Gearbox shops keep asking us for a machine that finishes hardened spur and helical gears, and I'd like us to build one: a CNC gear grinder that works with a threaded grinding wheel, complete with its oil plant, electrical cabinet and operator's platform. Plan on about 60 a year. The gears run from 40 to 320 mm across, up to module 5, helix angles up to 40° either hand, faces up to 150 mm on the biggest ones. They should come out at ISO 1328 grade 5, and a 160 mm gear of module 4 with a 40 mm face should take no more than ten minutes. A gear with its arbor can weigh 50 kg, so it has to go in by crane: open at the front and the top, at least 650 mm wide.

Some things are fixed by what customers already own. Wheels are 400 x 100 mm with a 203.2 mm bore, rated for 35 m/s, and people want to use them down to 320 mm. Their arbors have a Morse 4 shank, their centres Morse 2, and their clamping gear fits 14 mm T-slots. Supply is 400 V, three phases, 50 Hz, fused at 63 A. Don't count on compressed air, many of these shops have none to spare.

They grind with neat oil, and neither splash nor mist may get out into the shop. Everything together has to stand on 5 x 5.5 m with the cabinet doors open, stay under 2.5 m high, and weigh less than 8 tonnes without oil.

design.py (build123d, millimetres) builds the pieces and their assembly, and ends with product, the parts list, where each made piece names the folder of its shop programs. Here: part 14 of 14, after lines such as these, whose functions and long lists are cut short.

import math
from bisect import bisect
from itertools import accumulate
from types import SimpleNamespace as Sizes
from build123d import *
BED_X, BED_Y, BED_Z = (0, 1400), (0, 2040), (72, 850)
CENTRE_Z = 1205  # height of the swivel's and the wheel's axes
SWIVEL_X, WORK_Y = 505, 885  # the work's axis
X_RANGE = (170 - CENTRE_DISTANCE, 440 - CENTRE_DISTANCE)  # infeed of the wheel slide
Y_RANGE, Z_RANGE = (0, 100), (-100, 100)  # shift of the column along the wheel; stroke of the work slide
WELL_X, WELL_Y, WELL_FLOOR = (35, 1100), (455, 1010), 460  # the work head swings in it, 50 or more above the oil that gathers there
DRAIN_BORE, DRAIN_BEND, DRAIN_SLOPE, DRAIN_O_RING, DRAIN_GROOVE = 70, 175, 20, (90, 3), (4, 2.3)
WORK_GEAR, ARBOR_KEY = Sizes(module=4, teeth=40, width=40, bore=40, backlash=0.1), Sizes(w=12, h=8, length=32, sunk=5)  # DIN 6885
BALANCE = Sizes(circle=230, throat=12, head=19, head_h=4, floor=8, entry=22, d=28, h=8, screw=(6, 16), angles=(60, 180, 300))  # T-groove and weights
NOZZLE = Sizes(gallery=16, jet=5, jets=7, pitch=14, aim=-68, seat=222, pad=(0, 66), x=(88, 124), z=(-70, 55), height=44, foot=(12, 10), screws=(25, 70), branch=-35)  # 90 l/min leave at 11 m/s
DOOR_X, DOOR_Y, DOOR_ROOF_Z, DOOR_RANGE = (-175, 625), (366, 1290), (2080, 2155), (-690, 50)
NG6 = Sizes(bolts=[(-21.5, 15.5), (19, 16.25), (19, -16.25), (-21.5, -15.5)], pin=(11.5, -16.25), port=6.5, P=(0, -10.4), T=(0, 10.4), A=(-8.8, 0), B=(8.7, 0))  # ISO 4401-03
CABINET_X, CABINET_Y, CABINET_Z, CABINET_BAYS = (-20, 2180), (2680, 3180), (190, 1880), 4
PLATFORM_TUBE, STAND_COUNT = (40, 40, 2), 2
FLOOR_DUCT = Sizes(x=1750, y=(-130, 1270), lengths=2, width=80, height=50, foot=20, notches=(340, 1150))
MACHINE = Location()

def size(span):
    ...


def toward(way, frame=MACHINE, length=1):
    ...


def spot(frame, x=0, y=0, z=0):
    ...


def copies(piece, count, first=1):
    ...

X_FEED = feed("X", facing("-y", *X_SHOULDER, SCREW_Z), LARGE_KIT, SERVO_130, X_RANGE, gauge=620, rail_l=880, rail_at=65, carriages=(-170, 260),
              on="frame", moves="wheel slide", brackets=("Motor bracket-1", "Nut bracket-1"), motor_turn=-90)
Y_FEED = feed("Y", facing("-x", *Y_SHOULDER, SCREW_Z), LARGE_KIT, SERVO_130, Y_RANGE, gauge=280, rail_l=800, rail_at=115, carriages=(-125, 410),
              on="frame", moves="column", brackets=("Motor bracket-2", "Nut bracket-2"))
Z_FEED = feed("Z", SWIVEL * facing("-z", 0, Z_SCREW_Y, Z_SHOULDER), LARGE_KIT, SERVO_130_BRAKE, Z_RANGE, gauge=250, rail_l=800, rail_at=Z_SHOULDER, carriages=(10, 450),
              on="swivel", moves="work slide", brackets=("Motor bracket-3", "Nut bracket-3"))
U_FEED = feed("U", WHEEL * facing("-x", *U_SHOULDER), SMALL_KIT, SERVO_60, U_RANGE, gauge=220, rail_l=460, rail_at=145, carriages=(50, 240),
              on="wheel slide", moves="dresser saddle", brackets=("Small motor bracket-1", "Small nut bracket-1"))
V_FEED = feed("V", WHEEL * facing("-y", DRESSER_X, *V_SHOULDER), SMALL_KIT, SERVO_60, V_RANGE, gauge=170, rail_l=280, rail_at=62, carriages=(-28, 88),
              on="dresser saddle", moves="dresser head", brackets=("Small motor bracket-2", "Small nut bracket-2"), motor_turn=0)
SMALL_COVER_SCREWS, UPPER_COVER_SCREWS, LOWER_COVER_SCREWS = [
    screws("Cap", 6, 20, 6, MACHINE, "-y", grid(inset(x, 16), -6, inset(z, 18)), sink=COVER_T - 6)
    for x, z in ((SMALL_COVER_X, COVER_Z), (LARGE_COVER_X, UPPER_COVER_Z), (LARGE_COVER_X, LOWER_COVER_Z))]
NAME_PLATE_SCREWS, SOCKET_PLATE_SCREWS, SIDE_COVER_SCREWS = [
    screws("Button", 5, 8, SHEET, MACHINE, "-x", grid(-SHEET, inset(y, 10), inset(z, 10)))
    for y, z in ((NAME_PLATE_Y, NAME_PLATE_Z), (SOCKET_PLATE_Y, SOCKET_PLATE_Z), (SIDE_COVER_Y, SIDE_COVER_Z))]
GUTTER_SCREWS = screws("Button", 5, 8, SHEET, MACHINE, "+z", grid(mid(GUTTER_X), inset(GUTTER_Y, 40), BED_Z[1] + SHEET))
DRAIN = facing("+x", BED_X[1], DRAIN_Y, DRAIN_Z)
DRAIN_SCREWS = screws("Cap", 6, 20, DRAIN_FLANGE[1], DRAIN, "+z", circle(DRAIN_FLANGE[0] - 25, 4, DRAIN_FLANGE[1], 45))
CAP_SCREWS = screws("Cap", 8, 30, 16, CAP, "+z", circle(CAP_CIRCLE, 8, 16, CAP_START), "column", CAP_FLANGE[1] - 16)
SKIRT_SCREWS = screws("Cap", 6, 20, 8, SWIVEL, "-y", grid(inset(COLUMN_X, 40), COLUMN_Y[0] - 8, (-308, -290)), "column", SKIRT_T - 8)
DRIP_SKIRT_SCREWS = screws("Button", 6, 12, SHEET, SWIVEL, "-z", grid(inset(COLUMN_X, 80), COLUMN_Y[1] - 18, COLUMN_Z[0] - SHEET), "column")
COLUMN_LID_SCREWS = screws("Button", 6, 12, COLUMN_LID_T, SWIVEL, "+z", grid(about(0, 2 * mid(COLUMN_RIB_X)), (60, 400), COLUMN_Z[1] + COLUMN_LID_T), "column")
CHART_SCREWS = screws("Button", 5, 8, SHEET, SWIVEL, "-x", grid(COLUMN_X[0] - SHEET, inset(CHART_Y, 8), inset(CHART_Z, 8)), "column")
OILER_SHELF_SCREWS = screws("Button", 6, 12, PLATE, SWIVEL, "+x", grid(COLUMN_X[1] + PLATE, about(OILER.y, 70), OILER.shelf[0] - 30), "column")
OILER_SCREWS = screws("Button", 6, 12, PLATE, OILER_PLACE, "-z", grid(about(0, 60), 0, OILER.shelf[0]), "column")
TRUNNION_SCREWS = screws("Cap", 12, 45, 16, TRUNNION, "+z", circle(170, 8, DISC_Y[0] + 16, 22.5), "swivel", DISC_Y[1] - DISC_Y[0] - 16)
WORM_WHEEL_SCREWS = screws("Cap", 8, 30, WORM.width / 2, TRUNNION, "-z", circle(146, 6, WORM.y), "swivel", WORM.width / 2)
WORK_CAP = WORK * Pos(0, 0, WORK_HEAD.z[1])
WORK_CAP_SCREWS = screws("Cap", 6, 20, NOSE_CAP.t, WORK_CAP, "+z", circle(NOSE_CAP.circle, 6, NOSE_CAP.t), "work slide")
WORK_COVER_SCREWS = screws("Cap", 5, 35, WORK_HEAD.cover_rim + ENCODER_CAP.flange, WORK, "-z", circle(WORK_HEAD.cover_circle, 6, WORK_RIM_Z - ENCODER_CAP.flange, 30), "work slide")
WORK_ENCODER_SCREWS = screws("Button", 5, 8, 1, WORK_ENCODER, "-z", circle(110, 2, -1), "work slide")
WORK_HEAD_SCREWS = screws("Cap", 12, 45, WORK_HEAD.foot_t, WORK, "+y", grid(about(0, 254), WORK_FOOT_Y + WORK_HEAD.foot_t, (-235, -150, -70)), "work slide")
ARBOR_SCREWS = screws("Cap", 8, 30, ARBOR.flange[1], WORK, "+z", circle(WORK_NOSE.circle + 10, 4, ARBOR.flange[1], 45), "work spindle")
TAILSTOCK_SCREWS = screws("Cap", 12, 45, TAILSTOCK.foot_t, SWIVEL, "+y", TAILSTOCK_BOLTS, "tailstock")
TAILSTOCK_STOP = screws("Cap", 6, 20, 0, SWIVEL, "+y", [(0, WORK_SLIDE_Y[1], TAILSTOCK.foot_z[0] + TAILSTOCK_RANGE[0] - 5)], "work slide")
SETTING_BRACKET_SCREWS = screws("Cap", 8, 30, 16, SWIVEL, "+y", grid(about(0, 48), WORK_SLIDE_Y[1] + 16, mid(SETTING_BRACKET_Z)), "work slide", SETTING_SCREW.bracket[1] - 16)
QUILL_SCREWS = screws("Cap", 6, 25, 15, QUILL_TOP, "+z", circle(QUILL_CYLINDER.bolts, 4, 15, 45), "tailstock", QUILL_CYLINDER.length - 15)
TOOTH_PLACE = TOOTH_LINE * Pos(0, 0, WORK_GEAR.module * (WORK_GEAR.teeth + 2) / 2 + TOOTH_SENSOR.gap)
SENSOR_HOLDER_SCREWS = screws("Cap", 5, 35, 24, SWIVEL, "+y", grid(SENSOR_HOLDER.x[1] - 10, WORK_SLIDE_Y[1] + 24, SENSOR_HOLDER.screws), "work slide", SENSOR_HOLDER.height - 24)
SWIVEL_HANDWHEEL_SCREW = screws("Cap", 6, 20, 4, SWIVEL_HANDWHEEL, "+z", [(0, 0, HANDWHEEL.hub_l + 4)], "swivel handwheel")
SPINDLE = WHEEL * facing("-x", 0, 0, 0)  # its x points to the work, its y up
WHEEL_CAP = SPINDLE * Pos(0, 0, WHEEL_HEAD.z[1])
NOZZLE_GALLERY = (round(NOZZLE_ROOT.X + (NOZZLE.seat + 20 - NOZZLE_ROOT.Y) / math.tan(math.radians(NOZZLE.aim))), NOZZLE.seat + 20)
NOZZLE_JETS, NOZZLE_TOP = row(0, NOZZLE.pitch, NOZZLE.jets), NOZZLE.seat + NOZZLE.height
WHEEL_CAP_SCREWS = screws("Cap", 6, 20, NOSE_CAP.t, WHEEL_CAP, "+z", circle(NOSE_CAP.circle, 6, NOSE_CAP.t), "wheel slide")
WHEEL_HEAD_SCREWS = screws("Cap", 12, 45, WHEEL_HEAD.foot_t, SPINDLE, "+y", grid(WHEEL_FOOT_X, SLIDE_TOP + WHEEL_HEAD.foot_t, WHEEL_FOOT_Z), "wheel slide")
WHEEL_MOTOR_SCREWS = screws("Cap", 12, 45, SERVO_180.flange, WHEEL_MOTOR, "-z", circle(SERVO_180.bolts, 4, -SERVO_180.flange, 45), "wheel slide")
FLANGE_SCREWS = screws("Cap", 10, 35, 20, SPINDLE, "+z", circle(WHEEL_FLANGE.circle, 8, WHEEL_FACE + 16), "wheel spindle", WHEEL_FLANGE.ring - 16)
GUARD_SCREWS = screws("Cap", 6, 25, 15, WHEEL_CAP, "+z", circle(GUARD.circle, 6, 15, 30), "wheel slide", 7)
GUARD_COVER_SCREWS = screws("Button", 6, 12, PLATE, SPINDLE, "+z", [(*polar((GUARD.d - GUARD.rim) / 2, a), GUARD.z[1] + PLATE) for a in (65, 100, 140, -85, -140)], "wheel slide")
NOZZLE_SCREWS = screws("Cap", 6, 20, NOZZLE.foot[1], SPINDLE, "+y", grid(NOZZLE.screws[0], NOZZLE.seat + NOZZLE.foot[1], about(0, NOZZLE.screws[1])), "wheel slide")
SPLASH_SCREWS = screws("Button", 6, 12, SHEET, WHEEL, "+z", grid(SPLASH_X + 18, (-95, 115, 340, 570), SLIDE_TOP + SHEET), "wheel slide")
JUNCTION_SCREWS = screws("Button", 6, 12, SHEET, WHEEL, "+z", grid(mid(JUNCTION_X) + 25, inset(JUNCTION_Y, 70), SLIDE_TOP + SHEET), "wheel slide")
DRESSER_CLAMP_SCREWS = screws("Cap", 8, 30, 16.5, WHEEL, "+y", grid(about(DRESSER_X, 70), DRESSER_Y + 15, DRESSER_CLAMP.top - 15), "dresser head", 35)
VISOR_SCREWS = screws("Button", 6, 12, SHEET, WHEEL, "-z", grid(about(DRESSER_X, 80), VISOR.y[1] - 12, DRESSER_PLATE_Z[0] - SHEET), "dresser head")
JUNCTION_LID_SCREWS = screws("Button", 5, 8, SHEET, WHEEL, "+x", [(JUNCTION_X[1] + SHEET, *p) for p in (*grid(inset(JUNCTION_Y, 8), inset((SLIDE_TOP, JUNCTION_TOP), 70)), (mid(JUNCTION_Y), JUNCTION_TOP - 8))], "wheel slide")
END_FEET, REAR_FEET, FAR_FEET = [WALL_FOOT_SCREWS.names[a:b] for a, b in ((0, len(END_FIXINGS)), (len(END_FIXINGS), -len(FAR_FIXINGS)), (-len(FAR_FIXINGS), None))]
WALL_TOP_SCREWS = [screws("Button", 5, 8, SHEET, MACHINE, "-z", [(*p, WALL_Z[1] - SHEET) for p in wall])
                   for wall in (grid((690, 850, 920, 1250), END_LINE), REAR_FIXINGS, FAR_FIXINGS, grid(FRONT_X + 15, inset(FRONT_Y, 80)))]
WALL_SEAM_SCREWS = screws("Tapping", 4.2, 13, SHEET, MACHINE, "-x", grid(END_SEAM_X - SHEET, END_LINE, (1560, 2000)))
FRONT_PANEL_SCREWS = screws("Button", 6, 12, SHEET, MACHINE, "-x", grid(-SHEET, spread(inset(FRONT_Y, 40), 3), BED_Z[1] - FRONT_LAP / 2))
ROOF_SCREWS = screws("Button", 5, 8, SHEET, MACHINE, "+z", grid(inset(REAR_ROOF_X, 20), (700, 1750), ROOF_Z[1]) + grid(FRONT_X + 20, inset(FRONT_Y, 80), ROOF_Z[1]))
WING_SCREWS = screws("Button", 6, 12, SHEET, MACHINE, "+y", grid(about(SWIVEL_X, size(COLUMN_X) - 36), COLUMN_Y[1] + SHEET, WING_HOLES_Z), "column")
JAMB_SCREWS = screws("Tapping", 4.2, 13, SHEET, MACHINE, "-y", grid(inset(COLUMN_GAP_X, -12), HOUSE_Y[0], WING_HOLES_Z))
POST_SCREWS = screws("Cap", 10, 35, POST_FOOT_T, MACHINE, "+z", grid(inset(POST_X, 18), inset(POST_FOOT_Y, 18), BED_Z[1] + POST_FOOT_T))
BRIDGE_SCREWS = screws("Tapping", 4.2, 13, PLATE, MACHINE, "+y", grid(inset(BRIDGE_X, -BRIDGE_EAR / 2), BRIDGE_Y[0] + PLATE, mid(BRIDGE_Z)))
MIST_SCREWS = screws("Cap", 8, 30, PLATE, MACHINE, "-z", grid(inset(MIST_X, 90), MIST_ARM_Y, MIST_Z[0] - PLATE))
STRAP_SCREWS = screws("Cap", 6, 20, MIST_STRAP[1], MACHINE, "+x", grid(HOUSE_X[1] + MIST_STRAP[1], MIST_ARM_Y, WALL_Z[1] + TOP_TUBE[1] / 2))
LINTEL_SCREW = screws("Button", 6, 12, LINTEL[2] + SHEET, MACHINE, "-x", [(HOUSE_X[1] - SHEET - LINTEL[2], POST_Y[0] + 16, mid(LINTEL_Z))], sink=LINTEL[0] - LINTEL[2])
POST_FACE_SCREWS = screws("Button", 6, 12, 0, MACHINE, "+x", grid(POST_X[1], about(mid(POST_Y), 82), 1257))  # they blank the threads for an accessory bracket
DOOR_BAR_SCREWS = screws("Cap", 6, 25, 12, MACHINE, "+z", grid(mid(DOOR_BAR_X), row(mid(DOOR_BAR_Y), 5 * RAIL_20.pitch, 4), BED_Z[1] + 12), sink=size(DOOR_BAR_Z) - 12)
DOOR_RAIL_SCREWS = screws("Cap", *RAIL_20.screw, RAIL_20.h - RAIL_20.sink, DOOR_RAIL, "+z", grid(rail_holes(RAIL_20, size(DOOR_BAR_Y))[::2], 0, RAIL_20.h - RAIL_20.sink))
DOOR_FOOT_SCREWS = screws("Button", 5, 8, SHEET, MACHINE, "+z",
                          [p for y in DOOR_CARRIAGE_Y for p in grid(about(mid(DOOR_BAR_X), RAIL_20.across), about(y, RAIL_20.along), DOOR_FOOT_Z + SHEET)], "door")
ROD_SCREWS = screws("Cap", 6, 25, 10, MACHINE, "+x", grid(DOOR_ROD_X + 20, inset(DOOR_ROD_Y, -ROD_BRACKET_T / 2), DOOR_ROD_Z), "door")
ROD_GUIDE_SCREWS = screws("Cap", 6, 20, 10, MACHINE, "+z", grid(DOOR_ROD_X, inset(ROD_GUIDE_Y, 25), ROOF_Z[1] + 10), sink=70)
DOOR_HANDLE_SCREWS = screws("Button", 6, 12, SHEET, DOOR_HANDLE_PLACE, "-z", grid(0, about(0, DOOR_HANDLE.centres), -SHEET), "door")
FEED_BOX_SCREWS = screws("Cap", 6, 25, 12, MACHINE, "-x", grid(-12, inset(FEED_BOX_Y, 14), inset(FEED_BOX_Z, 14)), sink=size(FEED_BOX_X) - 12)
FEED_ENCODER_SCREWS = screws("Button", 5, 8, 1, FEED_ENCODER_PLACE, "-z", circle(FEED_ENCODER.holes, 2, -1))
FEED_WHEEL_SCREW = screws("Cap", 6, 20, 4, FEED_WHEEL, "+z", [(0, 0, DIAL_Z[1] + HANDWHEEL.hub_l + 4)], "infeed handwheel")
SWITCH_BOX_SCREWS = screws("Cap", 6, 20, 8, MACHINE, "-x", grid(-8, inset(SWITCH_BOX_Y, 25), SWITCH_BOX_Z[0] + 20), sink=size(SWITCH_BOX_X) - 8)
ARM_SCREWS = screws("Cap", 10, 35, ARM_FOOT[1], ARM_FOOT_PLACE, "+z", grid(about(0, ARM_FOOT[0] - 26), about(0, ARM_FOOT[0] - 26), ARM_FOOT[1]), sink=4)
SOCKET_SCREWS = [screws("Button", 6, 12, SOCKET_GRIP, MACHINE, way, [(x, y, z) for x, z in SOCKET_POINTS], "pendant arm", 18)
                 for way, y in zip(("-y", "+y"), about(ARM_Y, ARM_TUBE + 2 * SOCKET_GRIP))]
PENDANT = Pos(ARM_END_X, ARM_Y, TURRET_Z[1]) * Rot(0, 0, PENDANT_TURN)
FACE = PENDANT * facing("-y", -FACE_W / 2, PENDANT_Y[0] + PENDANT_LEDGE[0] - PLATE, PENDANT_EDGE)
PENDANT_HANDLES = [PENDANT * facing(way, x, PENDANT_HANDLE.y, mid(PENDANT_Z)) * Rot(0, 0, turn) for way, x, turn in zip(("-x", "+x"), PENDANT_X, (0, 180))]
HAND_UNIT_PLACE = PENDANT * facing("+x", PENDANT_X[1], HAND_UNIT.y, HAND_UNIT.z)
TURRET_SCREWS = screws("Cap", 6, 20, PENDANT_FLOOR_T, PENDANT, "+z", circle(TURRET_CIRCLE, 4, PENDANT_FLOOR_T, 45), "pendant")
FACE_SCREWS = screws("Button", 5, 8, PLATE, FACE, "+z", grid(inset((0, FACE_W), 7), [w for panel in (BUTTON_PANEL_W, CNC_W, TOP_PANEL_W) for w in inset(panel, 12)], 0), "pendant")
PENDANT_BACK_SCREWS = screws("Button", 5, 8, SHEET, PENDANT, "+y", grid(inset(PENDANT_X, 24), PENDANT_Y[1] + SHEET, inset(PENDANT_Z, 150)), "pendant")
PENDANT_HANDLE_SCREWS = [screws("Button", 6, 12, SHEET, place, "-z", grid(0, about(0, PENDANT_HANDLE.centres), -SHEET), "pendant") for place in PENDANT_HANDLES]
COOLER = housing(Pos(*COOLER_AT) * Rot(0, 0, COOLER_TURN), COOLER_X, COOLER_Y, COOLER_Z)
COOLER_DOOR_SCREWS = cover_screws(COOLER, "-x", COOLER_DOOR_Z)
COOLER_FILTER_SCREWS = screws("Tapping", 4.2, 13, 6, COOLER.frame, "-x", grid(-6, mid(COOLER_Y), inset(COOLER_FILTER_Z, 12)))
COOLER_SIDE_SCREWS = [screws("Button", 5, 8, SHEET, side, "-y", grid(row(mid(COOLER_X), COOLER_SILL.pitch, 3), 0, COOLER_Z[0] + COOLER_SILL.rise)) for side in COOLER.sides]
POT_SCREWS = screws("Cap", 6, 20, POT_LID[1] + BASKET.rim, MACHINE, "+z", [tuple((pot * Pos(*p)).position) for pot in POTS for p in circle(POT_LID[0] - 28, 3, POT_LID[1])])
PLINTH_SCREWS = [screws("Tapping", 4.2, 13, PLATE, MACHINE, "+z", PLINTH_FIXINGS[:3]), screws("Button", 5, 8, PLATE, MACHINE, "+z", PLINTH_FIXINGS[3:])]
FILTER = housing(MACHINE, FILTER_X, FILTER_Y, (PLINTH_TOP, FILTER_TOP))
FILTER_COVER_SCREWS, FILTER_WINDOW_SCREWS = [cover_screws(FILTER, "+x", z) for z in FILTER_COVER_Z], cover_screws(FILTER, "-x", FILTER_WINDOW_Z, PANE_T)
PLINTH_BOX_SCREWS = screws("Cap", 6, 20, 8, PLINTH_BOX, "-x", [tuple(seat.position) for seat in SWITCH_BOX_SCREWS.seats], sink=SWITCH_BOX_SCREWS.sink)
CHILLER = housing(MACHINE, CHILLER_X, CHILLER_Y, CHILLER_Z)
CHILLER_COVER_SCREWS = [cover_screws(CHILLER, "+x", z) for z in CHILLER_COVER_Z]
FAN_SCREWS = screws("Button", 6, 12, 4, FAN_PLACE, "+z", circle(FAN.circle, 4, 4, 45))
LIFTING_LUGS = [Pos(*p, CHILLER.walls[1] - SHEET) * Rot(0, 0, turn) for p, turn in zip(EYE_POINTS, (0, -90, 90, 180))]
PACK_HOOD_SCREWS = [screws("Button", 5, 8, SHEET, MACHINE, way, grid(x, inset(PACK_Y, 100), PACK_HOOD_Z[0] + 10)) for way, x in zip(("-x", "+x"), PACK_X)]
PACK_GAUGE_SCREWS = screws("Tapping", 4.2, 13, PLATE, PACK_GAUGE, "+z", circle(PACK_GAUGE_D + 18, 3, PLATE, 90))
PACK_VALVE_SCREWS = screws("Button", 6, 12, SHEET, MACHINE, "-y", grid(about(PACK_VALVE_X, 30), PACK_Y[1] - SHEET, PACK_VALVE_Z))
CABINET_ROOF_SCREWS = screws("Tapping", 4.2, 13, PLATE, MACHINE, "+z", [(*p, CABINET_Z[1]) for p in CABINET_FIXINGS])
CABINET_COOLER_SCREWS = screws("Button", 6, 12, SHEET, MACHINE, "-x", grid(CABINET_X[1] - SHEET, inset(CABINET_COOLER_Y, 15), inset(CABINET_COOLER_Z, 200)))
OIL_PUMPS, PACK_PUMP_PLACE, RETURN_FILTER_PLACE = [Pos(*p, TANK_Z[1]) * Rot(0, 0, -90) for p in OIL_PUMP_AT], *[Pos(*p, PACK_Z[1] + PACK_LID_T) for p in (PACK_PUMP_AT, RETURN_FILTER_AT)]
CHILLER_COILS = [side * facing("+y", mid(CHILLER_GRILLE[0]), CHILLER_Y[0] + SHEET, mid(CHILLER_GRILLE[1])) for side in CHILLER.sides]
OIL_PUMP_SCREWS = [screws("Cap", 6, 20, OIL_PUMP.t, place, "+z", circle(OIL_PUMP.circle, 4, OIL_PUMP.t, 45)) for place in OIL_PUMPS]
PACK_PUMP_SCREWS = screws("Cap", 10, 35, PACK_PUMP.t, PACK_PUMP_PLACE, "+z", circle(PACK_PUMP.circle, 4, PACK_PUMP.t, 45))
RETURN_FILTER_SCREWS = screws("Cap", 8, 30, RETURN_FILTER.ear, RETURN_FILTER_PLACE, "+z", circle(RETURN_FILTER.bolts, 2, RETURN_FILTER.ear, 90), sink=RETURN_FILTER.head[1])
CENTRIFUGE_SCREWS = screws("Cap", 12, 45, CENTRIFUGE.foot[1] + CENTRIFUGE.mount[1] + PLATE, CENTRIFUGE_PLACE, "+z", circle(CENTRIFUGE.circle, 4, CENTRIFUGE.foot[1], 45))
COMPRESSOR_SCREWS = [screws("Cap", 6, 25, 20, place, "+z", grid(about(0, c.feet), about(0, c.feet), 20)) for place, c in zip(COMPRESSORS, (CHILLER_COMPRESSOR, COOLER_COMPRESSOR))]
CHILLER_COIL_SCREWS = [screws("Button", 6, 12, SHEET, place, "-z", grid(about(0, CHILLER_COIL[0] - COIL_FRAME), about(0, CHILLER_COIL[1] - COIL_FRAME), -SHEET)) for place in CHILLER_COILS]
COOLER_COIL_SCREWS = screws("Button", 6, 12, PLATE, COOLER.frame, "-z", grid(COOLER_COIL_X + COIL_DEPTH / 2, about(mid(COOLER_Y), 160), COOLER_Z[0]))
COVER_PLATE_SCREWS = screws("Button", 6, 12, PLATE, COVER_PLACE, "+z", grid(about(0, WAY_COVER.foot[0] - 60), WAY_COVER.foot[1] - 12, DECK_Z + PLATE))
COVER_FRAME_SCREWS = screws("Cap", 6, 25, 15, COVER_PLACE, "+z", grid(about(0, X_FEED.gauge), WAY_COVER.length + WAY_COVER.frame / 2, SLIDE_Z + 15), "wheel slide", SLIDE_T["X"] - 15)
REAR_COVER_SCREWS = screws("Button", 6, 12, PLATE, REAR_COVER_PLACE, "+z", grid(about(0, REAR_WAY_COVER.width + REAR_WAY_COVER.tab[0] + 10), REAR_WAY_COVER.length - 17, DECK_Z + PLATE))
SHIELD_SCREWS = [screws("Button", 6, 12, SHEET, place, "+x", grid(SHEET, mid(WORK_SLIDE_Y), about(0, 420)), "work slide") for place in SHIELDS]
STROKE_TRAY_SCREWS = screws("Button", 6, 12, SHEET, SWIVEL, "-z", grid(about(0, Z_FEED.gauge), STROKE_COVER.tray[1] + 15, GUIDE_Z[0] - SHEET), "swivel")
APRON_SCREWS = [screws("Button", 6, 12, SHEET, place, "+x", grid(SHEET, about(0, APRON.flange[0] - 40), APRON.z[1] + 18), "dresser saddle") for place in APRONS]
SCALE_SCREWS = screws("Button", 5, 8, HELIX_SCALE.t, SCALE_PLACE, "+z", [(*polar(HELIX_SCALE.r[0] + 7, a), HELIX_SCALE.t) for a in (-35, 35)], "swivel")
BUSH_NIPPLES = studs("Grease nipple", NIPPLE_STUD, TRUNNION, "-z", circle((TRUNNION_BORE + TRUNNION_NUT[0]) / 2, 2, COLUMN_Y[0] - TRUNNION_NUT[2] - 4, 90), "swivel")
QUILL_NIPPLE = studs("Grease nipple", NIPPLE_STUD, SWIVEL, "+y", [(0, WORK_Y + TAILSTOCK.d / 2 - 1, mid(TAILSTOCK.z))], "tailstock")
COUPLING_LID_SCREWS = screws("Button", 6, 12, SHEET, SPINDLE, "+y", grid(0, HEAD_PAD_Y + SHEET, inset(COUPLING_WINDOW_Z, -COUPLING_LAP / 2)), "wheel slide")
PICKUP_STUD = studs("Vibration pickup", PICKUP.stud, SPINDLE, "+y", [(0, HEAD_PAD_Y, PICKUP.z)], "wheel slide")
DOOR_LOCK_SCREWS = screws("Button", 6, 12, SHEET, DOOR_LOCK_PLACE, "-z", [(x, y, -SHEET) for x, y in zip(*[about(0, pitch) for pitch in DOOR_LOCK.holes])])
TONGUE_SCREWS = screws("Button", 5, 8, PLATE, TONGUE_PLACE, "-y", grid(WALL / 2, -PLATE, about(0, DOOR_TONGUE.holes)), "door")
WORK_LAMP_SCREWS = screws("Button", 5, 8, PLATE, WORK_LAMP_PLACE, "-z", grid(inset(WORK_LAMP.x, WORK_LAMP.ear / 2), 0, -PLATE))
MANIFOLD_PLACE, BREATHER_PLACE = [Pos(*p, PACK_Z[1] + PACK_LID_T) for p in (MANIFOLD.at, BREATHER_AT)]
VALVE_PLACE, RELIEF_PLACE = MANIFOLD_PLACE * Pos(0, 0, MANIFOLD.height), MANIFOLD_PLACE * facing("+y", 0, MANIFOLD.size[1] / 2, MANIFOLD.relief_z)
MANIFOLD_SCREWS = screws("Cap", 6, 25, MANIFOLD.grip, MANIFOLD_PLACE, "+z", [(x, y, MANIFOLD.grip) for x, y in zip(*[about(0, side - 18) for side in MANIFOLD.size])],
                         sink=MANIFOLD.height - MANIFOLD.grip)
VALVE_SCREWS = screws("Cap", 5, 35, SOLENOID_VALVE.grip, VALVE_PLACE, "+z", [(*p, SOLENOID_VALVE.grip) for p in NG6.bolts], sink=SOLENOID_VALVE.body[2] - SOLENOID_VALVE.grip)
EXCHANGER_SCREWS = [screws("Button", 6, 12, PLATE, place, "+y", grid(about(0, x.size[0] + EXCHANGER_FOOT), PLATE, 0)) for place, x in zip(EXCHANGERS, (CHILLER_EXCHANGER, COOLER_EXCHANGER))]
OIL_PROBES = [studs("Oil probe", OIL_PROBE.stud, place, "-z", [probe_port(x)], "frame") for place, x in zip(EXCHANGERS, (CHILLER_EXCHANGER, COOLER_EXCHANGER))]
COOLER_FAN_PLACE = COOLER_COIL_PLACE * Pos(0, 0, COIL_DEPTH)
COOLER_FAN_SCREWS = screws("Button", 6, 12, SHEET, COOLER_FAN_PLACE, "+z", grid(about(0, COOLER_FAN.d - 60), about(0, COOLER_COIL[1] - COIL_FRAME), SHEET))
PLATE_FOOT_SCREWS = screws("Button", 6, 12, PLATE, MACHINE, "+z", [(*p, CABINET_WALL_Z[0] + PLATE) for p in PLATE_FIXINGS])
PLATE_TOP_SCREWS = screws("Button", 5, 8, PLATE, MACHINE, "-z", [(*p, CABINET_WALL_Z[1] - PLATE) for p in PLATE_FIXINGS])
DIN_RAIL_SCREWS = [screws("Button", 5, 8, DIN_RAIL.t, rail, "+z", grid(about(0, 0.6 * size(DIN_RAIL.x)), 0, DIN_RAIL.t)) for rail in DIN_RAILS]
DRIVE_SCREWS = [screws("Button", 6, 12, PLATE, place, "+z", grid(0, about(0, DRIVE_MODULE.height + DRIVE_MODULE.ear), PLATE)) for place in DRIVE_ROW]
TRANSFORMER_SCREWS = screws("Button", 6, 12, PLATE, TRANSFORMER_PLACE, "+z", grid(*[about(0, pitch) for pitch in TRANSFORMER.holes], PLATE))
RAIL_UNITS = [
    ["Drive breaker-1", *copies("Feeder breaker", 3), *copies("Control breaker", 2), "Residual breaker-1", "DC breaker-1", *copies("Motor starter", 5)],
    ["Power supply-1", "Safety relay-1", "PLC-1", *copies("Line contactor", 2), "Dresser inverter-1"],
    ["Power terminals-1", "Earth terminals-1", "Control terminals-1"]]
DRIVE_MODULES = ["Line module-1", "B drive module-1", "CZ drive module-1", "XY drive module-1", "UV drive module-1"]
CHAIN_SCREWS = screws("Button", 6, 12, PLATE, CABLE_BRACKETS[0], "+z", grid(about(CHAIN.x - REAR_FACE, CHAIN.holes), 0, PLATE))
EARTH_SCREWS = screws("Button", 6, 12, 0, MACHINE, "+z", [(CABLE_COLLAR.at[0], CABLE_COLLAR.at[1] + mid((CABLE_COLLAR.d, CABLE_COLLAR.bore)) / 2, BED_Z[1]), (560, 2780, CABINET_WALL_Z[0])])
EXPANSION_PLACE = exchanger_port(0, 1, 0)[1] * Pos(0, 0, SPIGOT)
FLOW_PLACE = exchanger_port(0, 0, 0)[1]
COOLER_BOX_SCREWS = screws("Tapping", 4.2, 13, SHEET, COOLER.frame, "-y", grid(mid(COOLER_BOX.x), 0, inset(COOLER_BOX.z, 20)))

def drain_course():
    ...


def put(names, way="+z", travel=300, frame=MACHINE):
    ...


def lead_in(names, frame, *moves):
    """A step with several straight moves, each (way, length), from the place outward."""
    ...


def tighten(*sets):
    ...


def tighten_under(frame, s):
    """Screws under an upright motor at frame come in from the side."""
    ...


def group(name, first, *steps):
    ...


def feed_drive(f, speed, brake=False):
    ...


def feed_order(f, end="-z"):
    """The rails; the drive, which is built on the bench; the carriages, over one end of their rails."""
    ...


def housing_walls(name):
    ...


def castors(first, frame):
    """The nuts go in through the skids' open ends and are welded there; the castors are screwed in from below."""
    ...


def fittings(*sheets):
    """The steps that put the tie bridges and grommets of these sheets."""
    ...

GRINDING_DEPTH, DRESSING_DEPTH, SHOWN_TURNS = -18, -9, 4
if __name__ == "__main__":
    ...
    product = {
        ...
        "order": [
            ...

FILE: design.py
            *tighten(SMALL_COVER_SCREWS, UPPER_COVER_SCREWS, LOWER_COVER_SCREWS, NAME_PLATE_SCREWS, SOCKET_PLATE_SCREWS, SIDE_COVER_SCREWS), *fittings("Side bed cover-1"), put(EARTH_SCREWS.names[0], "+z", 30),
            group("drain", "Drain flange-1", put("Drain pipe-1", "+x", 50), put("Drain O-ring-1", "-x", 20)), put("@drain", "+x", 100), *[put(name, "+x", 30) for name in DRAIN_SCREWS.names],
            *feed_order(Y_FEED), put("Gutter-1"), *tighten(GUTTER_SCREWS),
            group("column", "Column-1", put("Front swivel bush-1", "+y", 80), put("Rear swivel bush-1", "-y", 80), put("Large pin-3", "+y", 60), put("Drip skirt-1", "-z", 80), *tighten(DRIP_SKIRT_SCREWS)),
            put("@column"), *[put(s.names, "+z", 650) for s in (Y_FEED.carriage_screws, Y_FEED.block_screws)],
            group("swivel", "Trunnion-1", put("Worm wheel-1", "-y", 200), *tighten(WORM_WHEEL_SCREWS), put("Swivel-1", "+y", 100), *tighten(TRUNNION_SCREWS)),
            lead_in("@swivel", MACHINE, ("+y", 380), ("+z", 60), ("+y", 110), ("+z", 900)), put("Trunnion nut-1", "-y", 60),
            put("Helix scale-1", "+y", 120), *tighten(SCALE_SCREWS, BUSH_NIPPLES),
            *feed_order(X_FEED, "+z"), put("Way cover plate-1"), *tighten(COVER_PLATE_SCREWS), put("Way cover-1"),
            put(copies("Swivel clamp", 2), "+y", 100), put(copies("Clamp bolt", 2), "-y", 550), put(copies("Clamp nut", 2), "-y", 40),
            put("Setting pinion-1", "+z", 350), put("Setting shaft-1", "-x", 350), put("Cross pin-3", "+z", 350),
            put(["Swivel worm-1", "Setting wheel-1"], "+z", 350), put("Worm shaft-1", "-x", 650), put(copies("Cross pin", 2), "+z", 250), put("Worm shaft plug-1", "-x", 30),
            put("Handwheel-1", "-x", 80), put("Handwheel washer-1", "-x", 40), *tighten(SWIVEL_HANDWHEEL_SCREW),
            group("cap", "Cap flange-1", put("Cap shell-1", "-y", 50), put("Cap end-1", "-y", 50)), put("@cap", "-y", 100),
            put("Column lid-1"), put("Way skirt-1", "-y", 50), put("Chart plate-1", "-x", 50), *tighten(CAP_SCREWS, COLUMN_LID_SCREWS, SKIRT_SCREWS, CHART_SCREWS),
            group("way oiler", "Oiler shelf-1", put(["Way oiler pump-1", "Way oiler bowl-1"]), *tighten(OILER_SCREWS)),
            put("@way oiler", "+z", 700), *tighten(OILER_SHELF_SCREWS),
            *feed_order(Z_FEED), put("Stroke cover tray-1", "+y", 150), lead_in(STROKE_TRAY_SCREWS.names, MACHINE, ("-z", 20), ("+y", 200), ("+z", 1200)), put("Stroke cover-1", "+y", 100),
            put("Work slide-1", "+y", 100), *tighten(Z_FEED.carriage_screws, Z_FEED.block_screws), put(copies("Way shield", 2), "+y", 150), *tighten(*SHIELD_SCREWS),
            *[group(f"nose cap {k}", f"Nose cap-{k}", put(f"Nose seal-{k}", "+z", 20, cap), put(f"Cap O-ring-{k}", "-z", 20, cap)) for k, cap in ((1, WORK_CAP), (2, WHEEL_CAP))],
            group("work spindle", "Work spindle-1", put("Work flinger-1", "+z", 30), put("@nose cap 1", "-z", 400), *[put([f"Front bearing outer-{k}", f"Front bearing inner-{k}"], "-z", 400) for k in (1, 2)], put("Front lock nut-1", "-z", 400)),
            group("encoder cap", "Encoder cap-1", put("Cap O-ring-3", "+z", 20)),
            group("work head", "Work head-1", put("Work motor stator-1", "-z"), put("@work spindle", "+z", 400), *tighten(WORK_CAP_SCREWS), put("Work motor rotor-1", "-z"),
                  *[put([f"Rear bearing outer-{k}", f"Rear bearing inner-{k}"], "-z") for k in (1, 2)], put("Rear lock nut-2", "-z"), put("Work head cover-1", "-z"), put(["Work encoder-1", "Work encoder hub-1"], "-z"),
                  *tighten(WORK_ENCODER_SCREWS), put("@encoder cap", "-z"), *tighten(WORK_COVER_SCREWS), put(copies("Gland M16", 2), "+x", 20)),
            lead_in("@work head", MACHINE, ("+y", 5), ("+z", 1200)), put(copies("Dowel", 2), "+y", 60), *tighten(WORK_HEAD_SCREWS),
            put("Arbor-1"), *tighten(ARBOR_SCREWS), put("Arbor key-1", "+x", 40), put("Work gear-1"), put("Arbor washer-1"), put("Arbor nut-1"),
            group("tailstock", "Tailstock-1", put(["Quill cylinder-1", "Quill rod-1"]), *tighten(QUILL_SCREWS, QUILL_NIPPLE), put("Quill wiper-1", "-z", 20), put("Quill-1", "-z"), put("Live centre-1", "-z")),
            put(copies("T-nut", 2), "+z", 450), put("@tailstock", "+z", 500), *tighten(TAILSTOCK_SCREWS, TAILSTOCK_STOP),
            put("Setting screw bracket-1", "+y", 50), *tighten(SETTING_BRACKET_SCREWS), put("Setting screw-1", "+z", 330), put("Retaining ring-1", "+y", 40),
            group("tooth sensor", "Sensor holder-1", put("Tooth sensor-1", "-z", 80, TOOTH_PLACE), put("Set screw M6x16-4", "+z", 30)), put("@tooth sensor", "+x", 200), *tighten(SENSOR_HOLDER_SCREWS),
            put("Rear cover plate-1"), *tighten(REAR_COVER_SCREWS), put("Rear way cover-1"),
            group("wheel slide", "Wheel slide-1", put("Way cover frame-1", "-z", 50), *tighten(COVER_FRAME_SCREWS)),
            put("@wheel slide"), *tighten(X_FEED.carriage_screws, X_FEED.block_screws),
            *feed_order(U_FEED), put("Bracket plug-1", "+z", 20), put("Dresser saddle-1"), *tighten(U_FEED.carriage_screws, U_FEED.block_screws), put(copies("Saddle apron", 2)), *tighten(*APRON_SCREWS),
            group("dresser head", "Dresser head-1", put("Dresser visor-1", "-z", 30), *tighten(VISOR_SCREWS), put("Dresser jet-1", "-x", 30)),
            *feed_order(V_FEED), put("Bracket plug-2", "+z", 20), put("@dresser head"), *tighten(V_FEED.carriage_screws, V_FEED.block_screws),
            lead_in(["Dressing spindle-1", "Dressing shaft-1"], MACHINE, ("+x", 225), ("+z", 500)), *tighten(DRESSER_CLAMP_SCREWS), put("Dressing disc-1", "-x", 60), put("Arbor nut-3", "-x", 60),
            group("wheel spindle", "Wheel spindle-1", put("Wheel flinger-1", "-x", 150), put("@nose cap 2", "+x", 400), *[put([f"Front bearing outer-{k}", f"Front bearing inner-{k}"], "+x", 400) for k in (3, 4)],
                  put("Front lock nut-2", "+x", 400), *[put([f"Rear bearing outer-{k}", f"Rear bearing inner-{k}"], "+x", 200) for k in (3, 4)], put("Rear lock nut-1", "+x", 200)),
            group("wheel head", "Wheel head-1", put("@wheel spindle", "-x", 400), *tighten(WHEEL_CAP_SCREWS), put("Wheel coupling-1", "+x")),
            put("@wheel head"), put(copies("Dowel", 2, 3), "+z", 60), put(WHEEL_HEAD_SCREWS.names[:3], "+z", 50), lead_in(WHEEL_HEAD_SCREWS.names[3:], MACHINE, ("+z", 50), ("-y", 60)),
            group("splash plate", "Splash plate-1", put(["Front splash cheek-1", "Rear splash cheek-1"], "+x"), put("Motor shutter-1", "+x"), *fittings("Splash plate-1"), put("Gland M40-3", "+x", 30), put("Gland nut M40-1", "-x", 30)), put("@splash plate", "+z", 600), *tighten(SPLASH_SCREWS),

            put(["Wheel motor-1", "Wheel motor shaft-1"], "+x"), *[lead_in(pair, MACHINE, ("+x", 50), (way, 50), ("+x", 400)) for pair, way in ((WHEEL_MOTOR_SCREWS.names[:2], "+z"), (WHEEL_MOTOR_SCREWS.names[2:], "-z"))],
            put("Coupling lid-1"), *tighten(COUPLING_LID_SCREWS, PICKUP_STUD),
            put("Junction box-1", "+x", 200), *tighten(JUNCTION_SCREWS),
            put("Wheel guard-1", "-x"), *tighten(GUARD_SCREWS),
            group("wheel", "Wheel hub-1", put("Grinding wheel-1", "-x", 150), put("Wheel flange-1", "-x", 50), *tighten(FLANGE_SCREWS),
                  *[{**put(f"Balancing weight-{k + 1}", "-x", 30), "turn": {"at": spot(SPINDLE), "axis": toward("+z", SPINDLE), "angle": (90 if a <= 180 else 270) - a}} for k, a in enumerate(BALANCE.angles)],
                  put(copies("Set screw M6x16", 3), "-x", 30)),
            put("@wheel", "-x"), put("Arbor washer-2", "-x", 100), put("Arbor nut-2", "-x", 100), put("Wheel guard cover-1", "-x", 50), put("Oil nozzle-1", "+z", 200), *tighten(GUARD_COVER_SCREWS, NOZZLE_SCREWS),
            put("Wide end wall-1", "+z", 1000), group("end wall", "Narrow end wall-1", *fittings("Narrow end wall-1")), put("@end wall", "+z", 1300),
            lead_in(END_FEET, MACHINE, ("+z", 17), ("+y", 30), ("+z", 1350)), lead_in(WALL_SEAM_SCREWS.names, MACHINE, ("-x", 15), ("+y", 50)),
            group("far wall", "Far wall-1", *fittings("Far wall-1")), put("@far wall", "+y", 100), lead_in(FAR_FEET, MACHINE, ("+z", 120), ("-y", 30), ("+z", 1250)),
            group("rear wall", "Rear wall-1", put("Mist duct wall-1", "+x", 50), put(copies("Mist duct lid", 2), "+x"), put(copies("Mist strap", 2), "+x", 50), put(copies("Mist arm", 2), "+x", 50), put("Drip tray-1", "-z", 50),
                  put(["Lintel-1", *copies("Cable bracket", 2)], "-x", 50), *fittings("Rear wall-1")),
            put("@rear wall", "+x", 200), lead_in(REAR_FEET[::3], MACHINE, ("+z", 17), ("-x", 45), ("+z", 1350)), lead_in(REAR_FEET[1:3], MACHINE, ("+z", 17), ("+y", 100), ("+z", 105), ("+x", 200)),
            put("Drag chain-1", "-x", 200), *tighten(CHAIN_SCREWS),
            *[step for k, (side, way) in enumerate((("Front", "-x"), ("Rear", "+x")), 1) for step in (
                group(f"column cover {k}", f"Column wing-{k}", put(f"{side} column cover-1", way, 30), put(f"Wall jamb-{k}", way, 30)), lead_in(f"@column cover {k}", MACHINE, ("+y", 40), ("+z", 1300)))],
            *tighten(WING_SCREWS, JAMB_SCREWS),
            group("front panel", "Front panel-1", put("Front cheek-1", "+y", 50), put("Edge rib-1", "-y", 50), *fittings("Front panel-1"), put("Door lock-1", "+x", 50), *tighten(DOOR_LOCK_SCREWS)),
            put("@front panel", "-x", 100), *tighten(FRONT_PANEL_SCREWS),
            group("roof frame", copies("Rear roof cross tube", 2), put(copies("Rear roof side tube", 2)), put(copies("Front roof side tube", 2)), put(copies("Front roof cross tube", 2)),
                  put("Work lamp-1", "-z", 50), *tighten(WORK_LAMP_SCREWS)),
            put("@roof frame"), *[lead_in(s.names, MACHINE, ("-z", 15), (way, 80)) for s, way in zip(WALL_TOP_SCREWS, ("+y", "-x", "-y", "+x"))],
            group("roof", "Roof-1", put("Roof duct-1"), *fittings("Roof-1")), put("@roof"), *tighten(ROOF_SCREWS, STRAP_SCREWS),
            group("post", "Post foot-1", put("Post-1"), put("Post cap-1")), put("@post", "+x", 200), *tighten(POST_SCREWS, POST_FACE_SCREWS),
            lead_in(LINTEL_SCREW.names, MACHINE, ("-x", 1000), ("-y", 650)),
            group("cable bridge", "Bridge flange-1", put("Cable bridge-1", "+y", 50)), put("@cable bridge", "+y", 50), *tighten(BRIDGE_SCREWS), put("Bridge seal-1", "-y", 20),
            put("Mist collector-1", "+x", 500), *tighten(MIST_SCREWS),
            put("Door bar-1", "-x", 100), *tighten(DOOR_BAR_SCREWS), put("Door rail-1", "-x", 100), *tighten(DOOR_RAIL_SCREWS),
            group("door", "Door leaf-1", put(["Door end-1", "Edge rib-2"], "+x"), put("Door roof-1"), put(copies("Rod bracket", 2)), put("Door sweep-1", "-x", 50), put("Window pane-1", "+x", 50),
                  put(["Window trim-1", "Door handle-1"], "-x", 50), put(copies("Door carriage", 2), "-z", 50), put("Door tongue-1", "+x", 50), *tighten(DOOR_HANDLE_SCREWS, DOOR_FOOT_SCREWS, TONGUE_SCREWS)),
            put("@door", "-y", 1500), put("Rod guide-1"), *tighten(ROD_GUIDE_SCREWS), put("Door rod-1", "-y", 1000), *tighten(ROD_SCREWS),
            group("hand infeed", "Feed box-1", put("Feed shaft-1", "+x", 200), put(["Feed encoder-1", "Feed encoder hub-1"], "+x", 120), *tighten(FEED_ENCODER_SCREWS)),
            put(["@hand infeed"], "-x", 100), put("Terminal box-1", "-x", 100), *tighten(FEED_BOX_SCREWS, SWITCH_BOX_SCREWS),
            put("Feed dial-1", "-x", 100), put("Handwheel-2", "-x", 60), put("Handwheel washer-2", "-x", 40), *tighten(FEED_WHEEL_SCREW),
            put("Arm bracket-1", "-x", 100), *tighten(ARM_SCREWS), put("Arm fork-1", "-x", 150), put("Large pin-1", "-z", 60), put(["Large pin-2", "Dowel-5"], "+z", 60),
            put("Arm tube-1", "-x", 60), put("Arm elbow-1", "-x", 60), put("Arm riser-1", "+z", 60), put(["Swivel coupling-1", "Swivel coupling top-1"], "+z", 60), *tighten(*SOCKET_SCREWS),
            group("pendant case", "Pendant floor-1", put(["Pendant corner-1", "Pendant corner-4"]), put(copies("Pendant side", 2)), put(copies("Pendant corner", 2, 2)), put("Pendant top-1"), put("Gland M16-3", "-z", 20)),
            put("@pendant case"), *tighten(TURRET_SCREWS), *[put(f"Pendant handle-{k + 1}", "+z", 30, place) for k, place in enumerate(PENDANT_HANDLES)], *tighten(*PENDANT_HANDLE_SCREWS),
            *[put(names, "+z", 120, FACE) for names in (["Button panel-1", "Top panel-1"], ["CNC unit-1", "CNC keys-1", "CNC screen-1"])], *tighten(FACE_SCREWS),
            *[put(names, "+z", 120, FACE) for names in (
                copies("CNC side strip", 2), ["Load meter-1", "Balancer display-1"],
                [*copies("Red button", 4), *copies("Green button", 6), *copies("Yellow button", 3)],
                [*copies("Selector", 6), "Key switch-1", "Emergency stop-1", *copies("Green lamp", 3), *copies("Red lamp", 3), *copies("Amber lamp", 3)])],
            put(copies("Contact block", 21), "-z", 60, FACE), put("Hand unit-1", "+z", 20, HAND_UNIT_PLACE),
            group("condenser", "Cooler condenser-1", put("Cooler fan-1", "+z", 50, COOLER_FAN_PLACE), *tighten(COOLER_FAN_SCREWS)),
            *[group(f"{name.lower()} evaporator", f"{name} exchanger-1", *tighten(probe)) for name, probe in zip(("Chiller", "Cooler"), OIL_PROBES)],
            group("oil cooler", "Cooler floor-1", put(copies("Cooler skid", 2), "-z", 50),
                  *housing_walls("Cooler"), *tighten(*COOLER_SIDE_SCREWS), put("Cooler compressor-1", "+z", 900), put("@cooler evaporator", "+z", 900), put("@condenser", "+z", 900), *tighten(COMPRESSOR_SCREWS[1], EXCHANGER_SCREWS[1], COOLER_COIL_SCREWS),
                  put("Refrigerant switch-2", "+z", 20),
                  lead_in("Cooler box-1", COOLER.frame, ("+y", 50), ("+z", 400)), *tighten(COOLER_BOX_SCREWS), *castors(1, COOLER.frame), *fittings("Cooler back-1"),
                  put(["Cooler cover-1", "Cooler filter-1", "Cooler display-1"], "-x", 100, COOLER.frame), *tighten(COOLER_DOOR_SCREWS, COOLER_FILTER_SCREWS),
                  put("Rating plate-1", "-x", 20, COOLER.frame)),
            put("@oil cooler", "-y"),
            group("centrifuge cabinet", "Filter floor-1", put(copies("Centrifuge bearer", 2), "-z", 50), *housing_walls("Filter"), put("Centrifuge-1", "+z", 1400), *tighten(CENTRIFUGE_SCREWS), *fittings("Filter side-1"), put("Filter control cover-1", "+x", 50),
                  put(["Filter display-1", "Isolator knob-1"], "+x", 100), put("Isolator-1", "-x", 600),
                  put("Filter window-1", "-x", 50), *tighten(FILTER_COVER_SCREWS[1], FILTER_WINDOW_SCREWS)),
            *[group(f"pot lid {k}", f"Pot lid-{k}", put([f"Pot bridge-{k}", f"Gland M40-{k}"])) for k in (1, 2)],
            group("tank top", "Tank top-1", put(copies("Suction pipe", 2), "-z", 50)),
            group("oil tank", "Tank-1", put(copies("Tank skid", 3), "-z", 50), put(["Low tank end-1", "High tank end-1"], "+z", 700), put("Tank baffle-1", "+z", 700),
                  put("Drain plug-1", "-x", 30), put("Sight glass-1", "+x", 50), put("Back nut-1", "-x", 50),
                  put("Drain plug-3", "-y", 30), put("Level gauge-1", "-x", 50), put(copies("Nut M12", 2, 9), "+x", 50), put("@tank top", "+z", 700),
                  put(["Plinth wall-1", "Plinth hose wall-1"]), put(["Plinth wall-2", "Plinth back-1"], "+z", 600), put("Terminal box-2", "-x", 100), *tighten(PLINTH_BOX_SCREWS), *fittings("Plinth back-1"),
                  put(copies("Oil pump", 2), "+z", 900), *tighten_under(OIL_PUMPS[0], OIL_PUMP_SCREWS[0]), *tighten_under(OIL_PUMPS[1], OIL_PUMP_SCREWS[1]),
                  put("@centrifuge cabinet", "+z", 600), *tighten(*PLINTH_SCREWS),
                  put(copies("Filter basket", 2), "+z", 500), put("@pot lid 1"), put("@pot lid 2"), *tighten(POT_SCREWS)),
            put("@oil tank", "+x"),
            group("chiller lid", "Chiller lid-1", put("Chiller fan-1"), *tighten(FAN_SCREWS),
                  put("Hose elbow-2", "+z", 30), put("Back nut-3", "-z", 30), *fittings("Chiller lid-1")),
            group("chiller controls", "Chiller control cover-1", put(["Chiller display-1", "Isolator knob-2"], "+x", 100), put("Isolator-2", "-x", 50)),
            group("chiller", "Chiller floor-1", put(copies("Chiller skid", 2), "-z", 50), put(copies("Chiller side", 2)), *[put(f"Chiller condenser-{k + 1}", "+z", 60, place) for k, place in enumerate(CHILLER_COILS)],
                  put(["Chiller front-1", "Chiller back-1", "Chiller compressor-1"], "+z", 1200), put("@chiller evaporator", "+z", 1200),
                  *tighten(*CHILLER_COIL_SCREWS, COMPRESSOR_SCREWS[0], EXCHANGER_SCREWS[0]), put("Flow switch-1", "+z", 30, FLOW_PLACE), put("Expansion valve-1", "+z", 20, EXPANSION_PLACE),
                  put("Refrigerant switch-1", "+z", 20),
                  *[put(f"Lifting lug-{k}", "+x", 40, lug * Rot(0, 0, 45)) for k, lug in enumerate(LIFTING_LUGS, 1)], put("@chiller lid"), *tighten(CHILLER.lid_screws), put(copies("Eye bolt", 4), "+z", 50),
                  put("Hose elbow-1", "-y", 30), put("Back nut-2", "+y", 150), *fittings("Chiller side-1"), put("@chiller controls", "+x", 100), *tighten(CHILLER_COVER_SCREWS[1])),
            put("@chiller", "+x", 900),
            group("pack hood", "Pack hood-1", put(["Pack hood end-1", "Pack valve wall-1"], "-z", 600), put("Pack gauge-1", "-x", 80), put(copies("Pressure switch", 3), "+y", 50), *tighten(PACK_GAUGE_SCREWS, PACK_VALVE_SCREWS),
                  *fittings("Pack hood-1", "Pack valve wall-1")),
            group("hydraulic pack", "Pack tank-1", put(copies("Pack skid", 2), "-z", 50), put(copies("Pack tank end", 2), "+z", 400), put("Pack lid-1"), *castors(5, MACHINE),
                  put(["Pack pump-1", "Return filter-1"]), *tighten_under(PACK_PUMP_PLACE, PACK_PUMP_SCREWS), *tighten(RETURN_FILTER_SCREWS),
                  put(["Manifold-1", "Breather-1"]), *tighten(MANIFOLD_SCREWS), put("Relief valve-1", "+y", 60), put("Quill valve-1"), *tighten(VALVE_SCREWS),
                  put("Drain plug-2", "-x", 30), put("@pack hood", "+z", 400), *tighten(*PACK_HOOD_SCREWS)),
            put("@hydraulic pack", "-y"),
            group("cabinet roof", "Cabinet roof-1", put(["Cabinet top box-1", "Cabinet hood-1"])),
            *[group(f"cabinet door {k}", f"Cabinet door-{k}", put(copies("Hinge socket half", 2, 2 * k - 1), "-x", 30), put(f"Cabinet seal-{k}", "-y", 30),
                    put([f"Cabinet lock-{k}", f"Cabinet lock cam-{k}"], "-y", 40), put(f"Cabinet lock nut-{k}", "+y", 20)) for k in range(1, CABINET_BAYS + 1)],
            group("switchgear", "Switchgear plate-1", put([*copies("DIN rail", 3), *copies("Wire duct", 4)], "+y", 50), *tighten(*DIN_RAIL_SCREWS), *[put(units, "+y", 50) for units in RAIL_UNITS]),
            group("servo drives", "Drive plate-1", put([*DRIVE_MODULES, "Wire duct-5"], "+y", 50), put([name for s in DRIVE_SCREWS for name in s.names], "+y")),
            group("cabinet", "Cabinet floor-1", put(copies("Long cabinet plinth", 2), "-z"), put(copies("Short cabinet plinth", 2), "-z"), put(copies("Cabinet back", 4), "-y", 50),
                  put(["Cabinet side-1", "Cabinet cooler side-1", *copies("Cabinet mullion", 3)], "+y", 600), put(["Edge rib-3", *copies("Hinge pin half", 8)], "+y", 50),
                  *[lead_in(plate, MACHINE, ("+y", 20), ("+z", 1700)) for plate in ("@switchgear", "@servo drives")], put("Transformer-1", "+y", 500), *tighten(PLATE_FOOT_SCREWS, TRANSFORMER_SCREWS),
                  lead_in(["Gland M40-4", EARTH_SCREWS.names[1]], MACHINE, ("+z", 300), ("-x", 150), ("+y", 500)), *fittings("Cabinet floor-1", "Cabinet side-1"), put("@cabinet roof"), *tighten(CABINET_ROOF_SCREWS, PLATE_TOP_SCREWS), put("Isolator knob-3", "-x", 50), put("Main switch-1", "+x", 50),
                  put("Cabinet cooler-1", "+x"), lead_in(CABINET_COOLER_SCREWS.names, MACHINE, ("-x", 170), ("+y", 500))),
            put("@cabinet", "+y"), *[put(length, "+z", 60) for length in copies("Floor duct", FLOOR_DUCT.lengths)], *[lead_in(f"@cabinet door {k + 1}", MACHINE, ("+z", 30), ("+y", 200)) for k in range(CABINET_BAYS)],
            *[lead_in(names, MACHINE, ("+x", 650), ("+z", 1400)) for names in ("Junction lid-1", JUNCTION_LID_SCREWS.names)],
            *[lead_in(names, PENDANT, ("+y", 50), ("+z", 1400)) for names in ("Pendant back-1", PENDANT_BACK_SCREWS.names)],
            put(["Filter cover-1", "Chiller cover-1"], "+x"), put(["Cooler lid-1", "Filter lid-1"]), *tighten(FILTER_COVER_SCREWS[0], CHILLER_COVER_SCREWS[0], COOLER.lid_screws, FILTER.lid_screws),
            *[step for k in range(STAND_COUNT) for step in (
                group(f"stand {k + 1}", copies("Stand cross tube", 2, 2 * k + 1), put(copies("Stand side tube", 2, 2 * k + 1)), put(copies("Stand leg", 6, 6 * k + 1), "-z", 50)),
                put(f"@stand {k + 1}", "-x", 1300), *[put(grating, "-x", 1300) for grating in copies("Grating", 2, 2 * k + 1)])],
            group("filler", "Filler tray-1", put(copies("Stand leg", 5, 13), "-z", 50), put("Filler grating-1", "+z", 60)), put("@filler", "-y", 2500),
        ],
        "tools": [{"on": "Work spindle-1", "at": [SWIVEL_X, WORK_Y, CENTRE_Z], "payload_kg": 60}],
        "beside": [  # the platform stands loose by the machine, and the duct lies over the cables on the floor
            *copies("Stand leg", 17), *copies("Stand cross tube", 4), *copies("Stand side tube", 4), *copies("Grating", 4), "Filler tray-1", "Filler grating-1", *copies("Floor duct", FLOOR_DUCT.lengths)],
        "fills": [{"in": "Tank-1", "of": "mineral oil", "litres": 300}, {"in": "Pack tank-1", "of": "mineral oil", "litres": 160}],
        "carries": [{"on": ["Grating-3"], "newtons": 1500}],
        "show": [
            {"move": {"door": DOOR_RANGE[0], "pendant": -25}, "seconds": 0.8},
            {"move": {"helix swivel": 20}, "seconds": 0.5},
            {"move": {"helix swivel": 0, "Z axis": -50}, "seconds": 0.5},
            {"move": {"X axis": GRINDING_DEPTH, "infeed handwheel": 360}, "seconds": 0.4},
            {"move": {"B axis": 360 * SHOWN_TURNS, "C axis": -360 * SHOWN_TURNS / WORK_GEAR.teeth, "Z axis": 55}, "seconds": 2, "steady": True},
            {"move": {"X axis": 80}, "seconds": 0.4},
            {"move": {"Z axis": 0, "Y axis": Y_RANGE[1], "U axis": -60, "V axis": DRESSING_DEPTH}, "seconds": 0.6},
            {"move": {"U axis": 60, "dressing spindle": 1440, "B axis": 360 * (SHOWN_TURNS + 2)}, "seconds": 0.9, "steady": True},
            {"move": {"X axis": 0, "Y axis": 0, "U axis": 0, "V axis": 0, "door": 0, "pendant": 0}, "seconds": 0.8},
        ],
        "tolerances": {"together": [["Wheel head", "Wheel slide"], ["Work head", "Work slide"], ["Quill", "Tailstock"]]},  # each head is aligned, then reamed and dowelled in place; the quill is lapped to its barrel
        "spec": {
            "size": [4350, 4810, 2235],
            "grams": 7_000_000,
            "volts": 400, "watts": 25000,
            "mates": [["Work spindle-1", "MT4 socket"], ["Quill-1", "MT2 socket"], ["Work slide-1", "T-slot 14"]],
            "work": [{"drive": f"{f.name} axis", "by": "motor", "out": f"{f.name} axis", "travel": size(travel), "newtons": 500, "rated": feed_drive(f, 0)["rated"]}
                     for f, travel in ((X_FEED, X_RANGE), (Y_FEED, Y_RANGE), (Z_FEED, Z_RANGE))],
            "flows": [  # the passages in the made pieces: nozzle, drain, and the manifold's pressure gallery
                {"of": "mineral oil", "bar": 3, "in": spot(SPINDLE, *NOZZLE_GALLERY, NOZZLE.z[0] + 5), "out": spot(SPINDLE * Pos(*NOZZLE_GALLERY), *polar(15, NOZZLE.aim), NOZZLE_JETS[3]), "bore": NOZZLE.jet},
                {"of": "mineral oil", "bar": 0, "in": spot(DRAIN, z=WELL_X[1] + 20 - BED_X[1]), "out": spot(DRAIN * Pos(drain_course()[-1]), z=-10), "bore": DRAIN_BORE},
                {"of": "mineral oil", "bar": 30, "in": spot(MANIFOLD_PLACE, *NG6.P, 5), "out": spot(VALVE_PLACE, *NG6.P, -5), "bore": NG6.port}],
            "loads": [{"in": "Manifold-1", "bar": 30}, {"on": "Work gear-1", "newtons": 500, "way": [0, -1, 0], "at": [SWIVEL_X, WORK_Y + WORK_GEAR.module * WORK_GEAR.teeth / 2, CENTRE_Z]}],
        },
    }
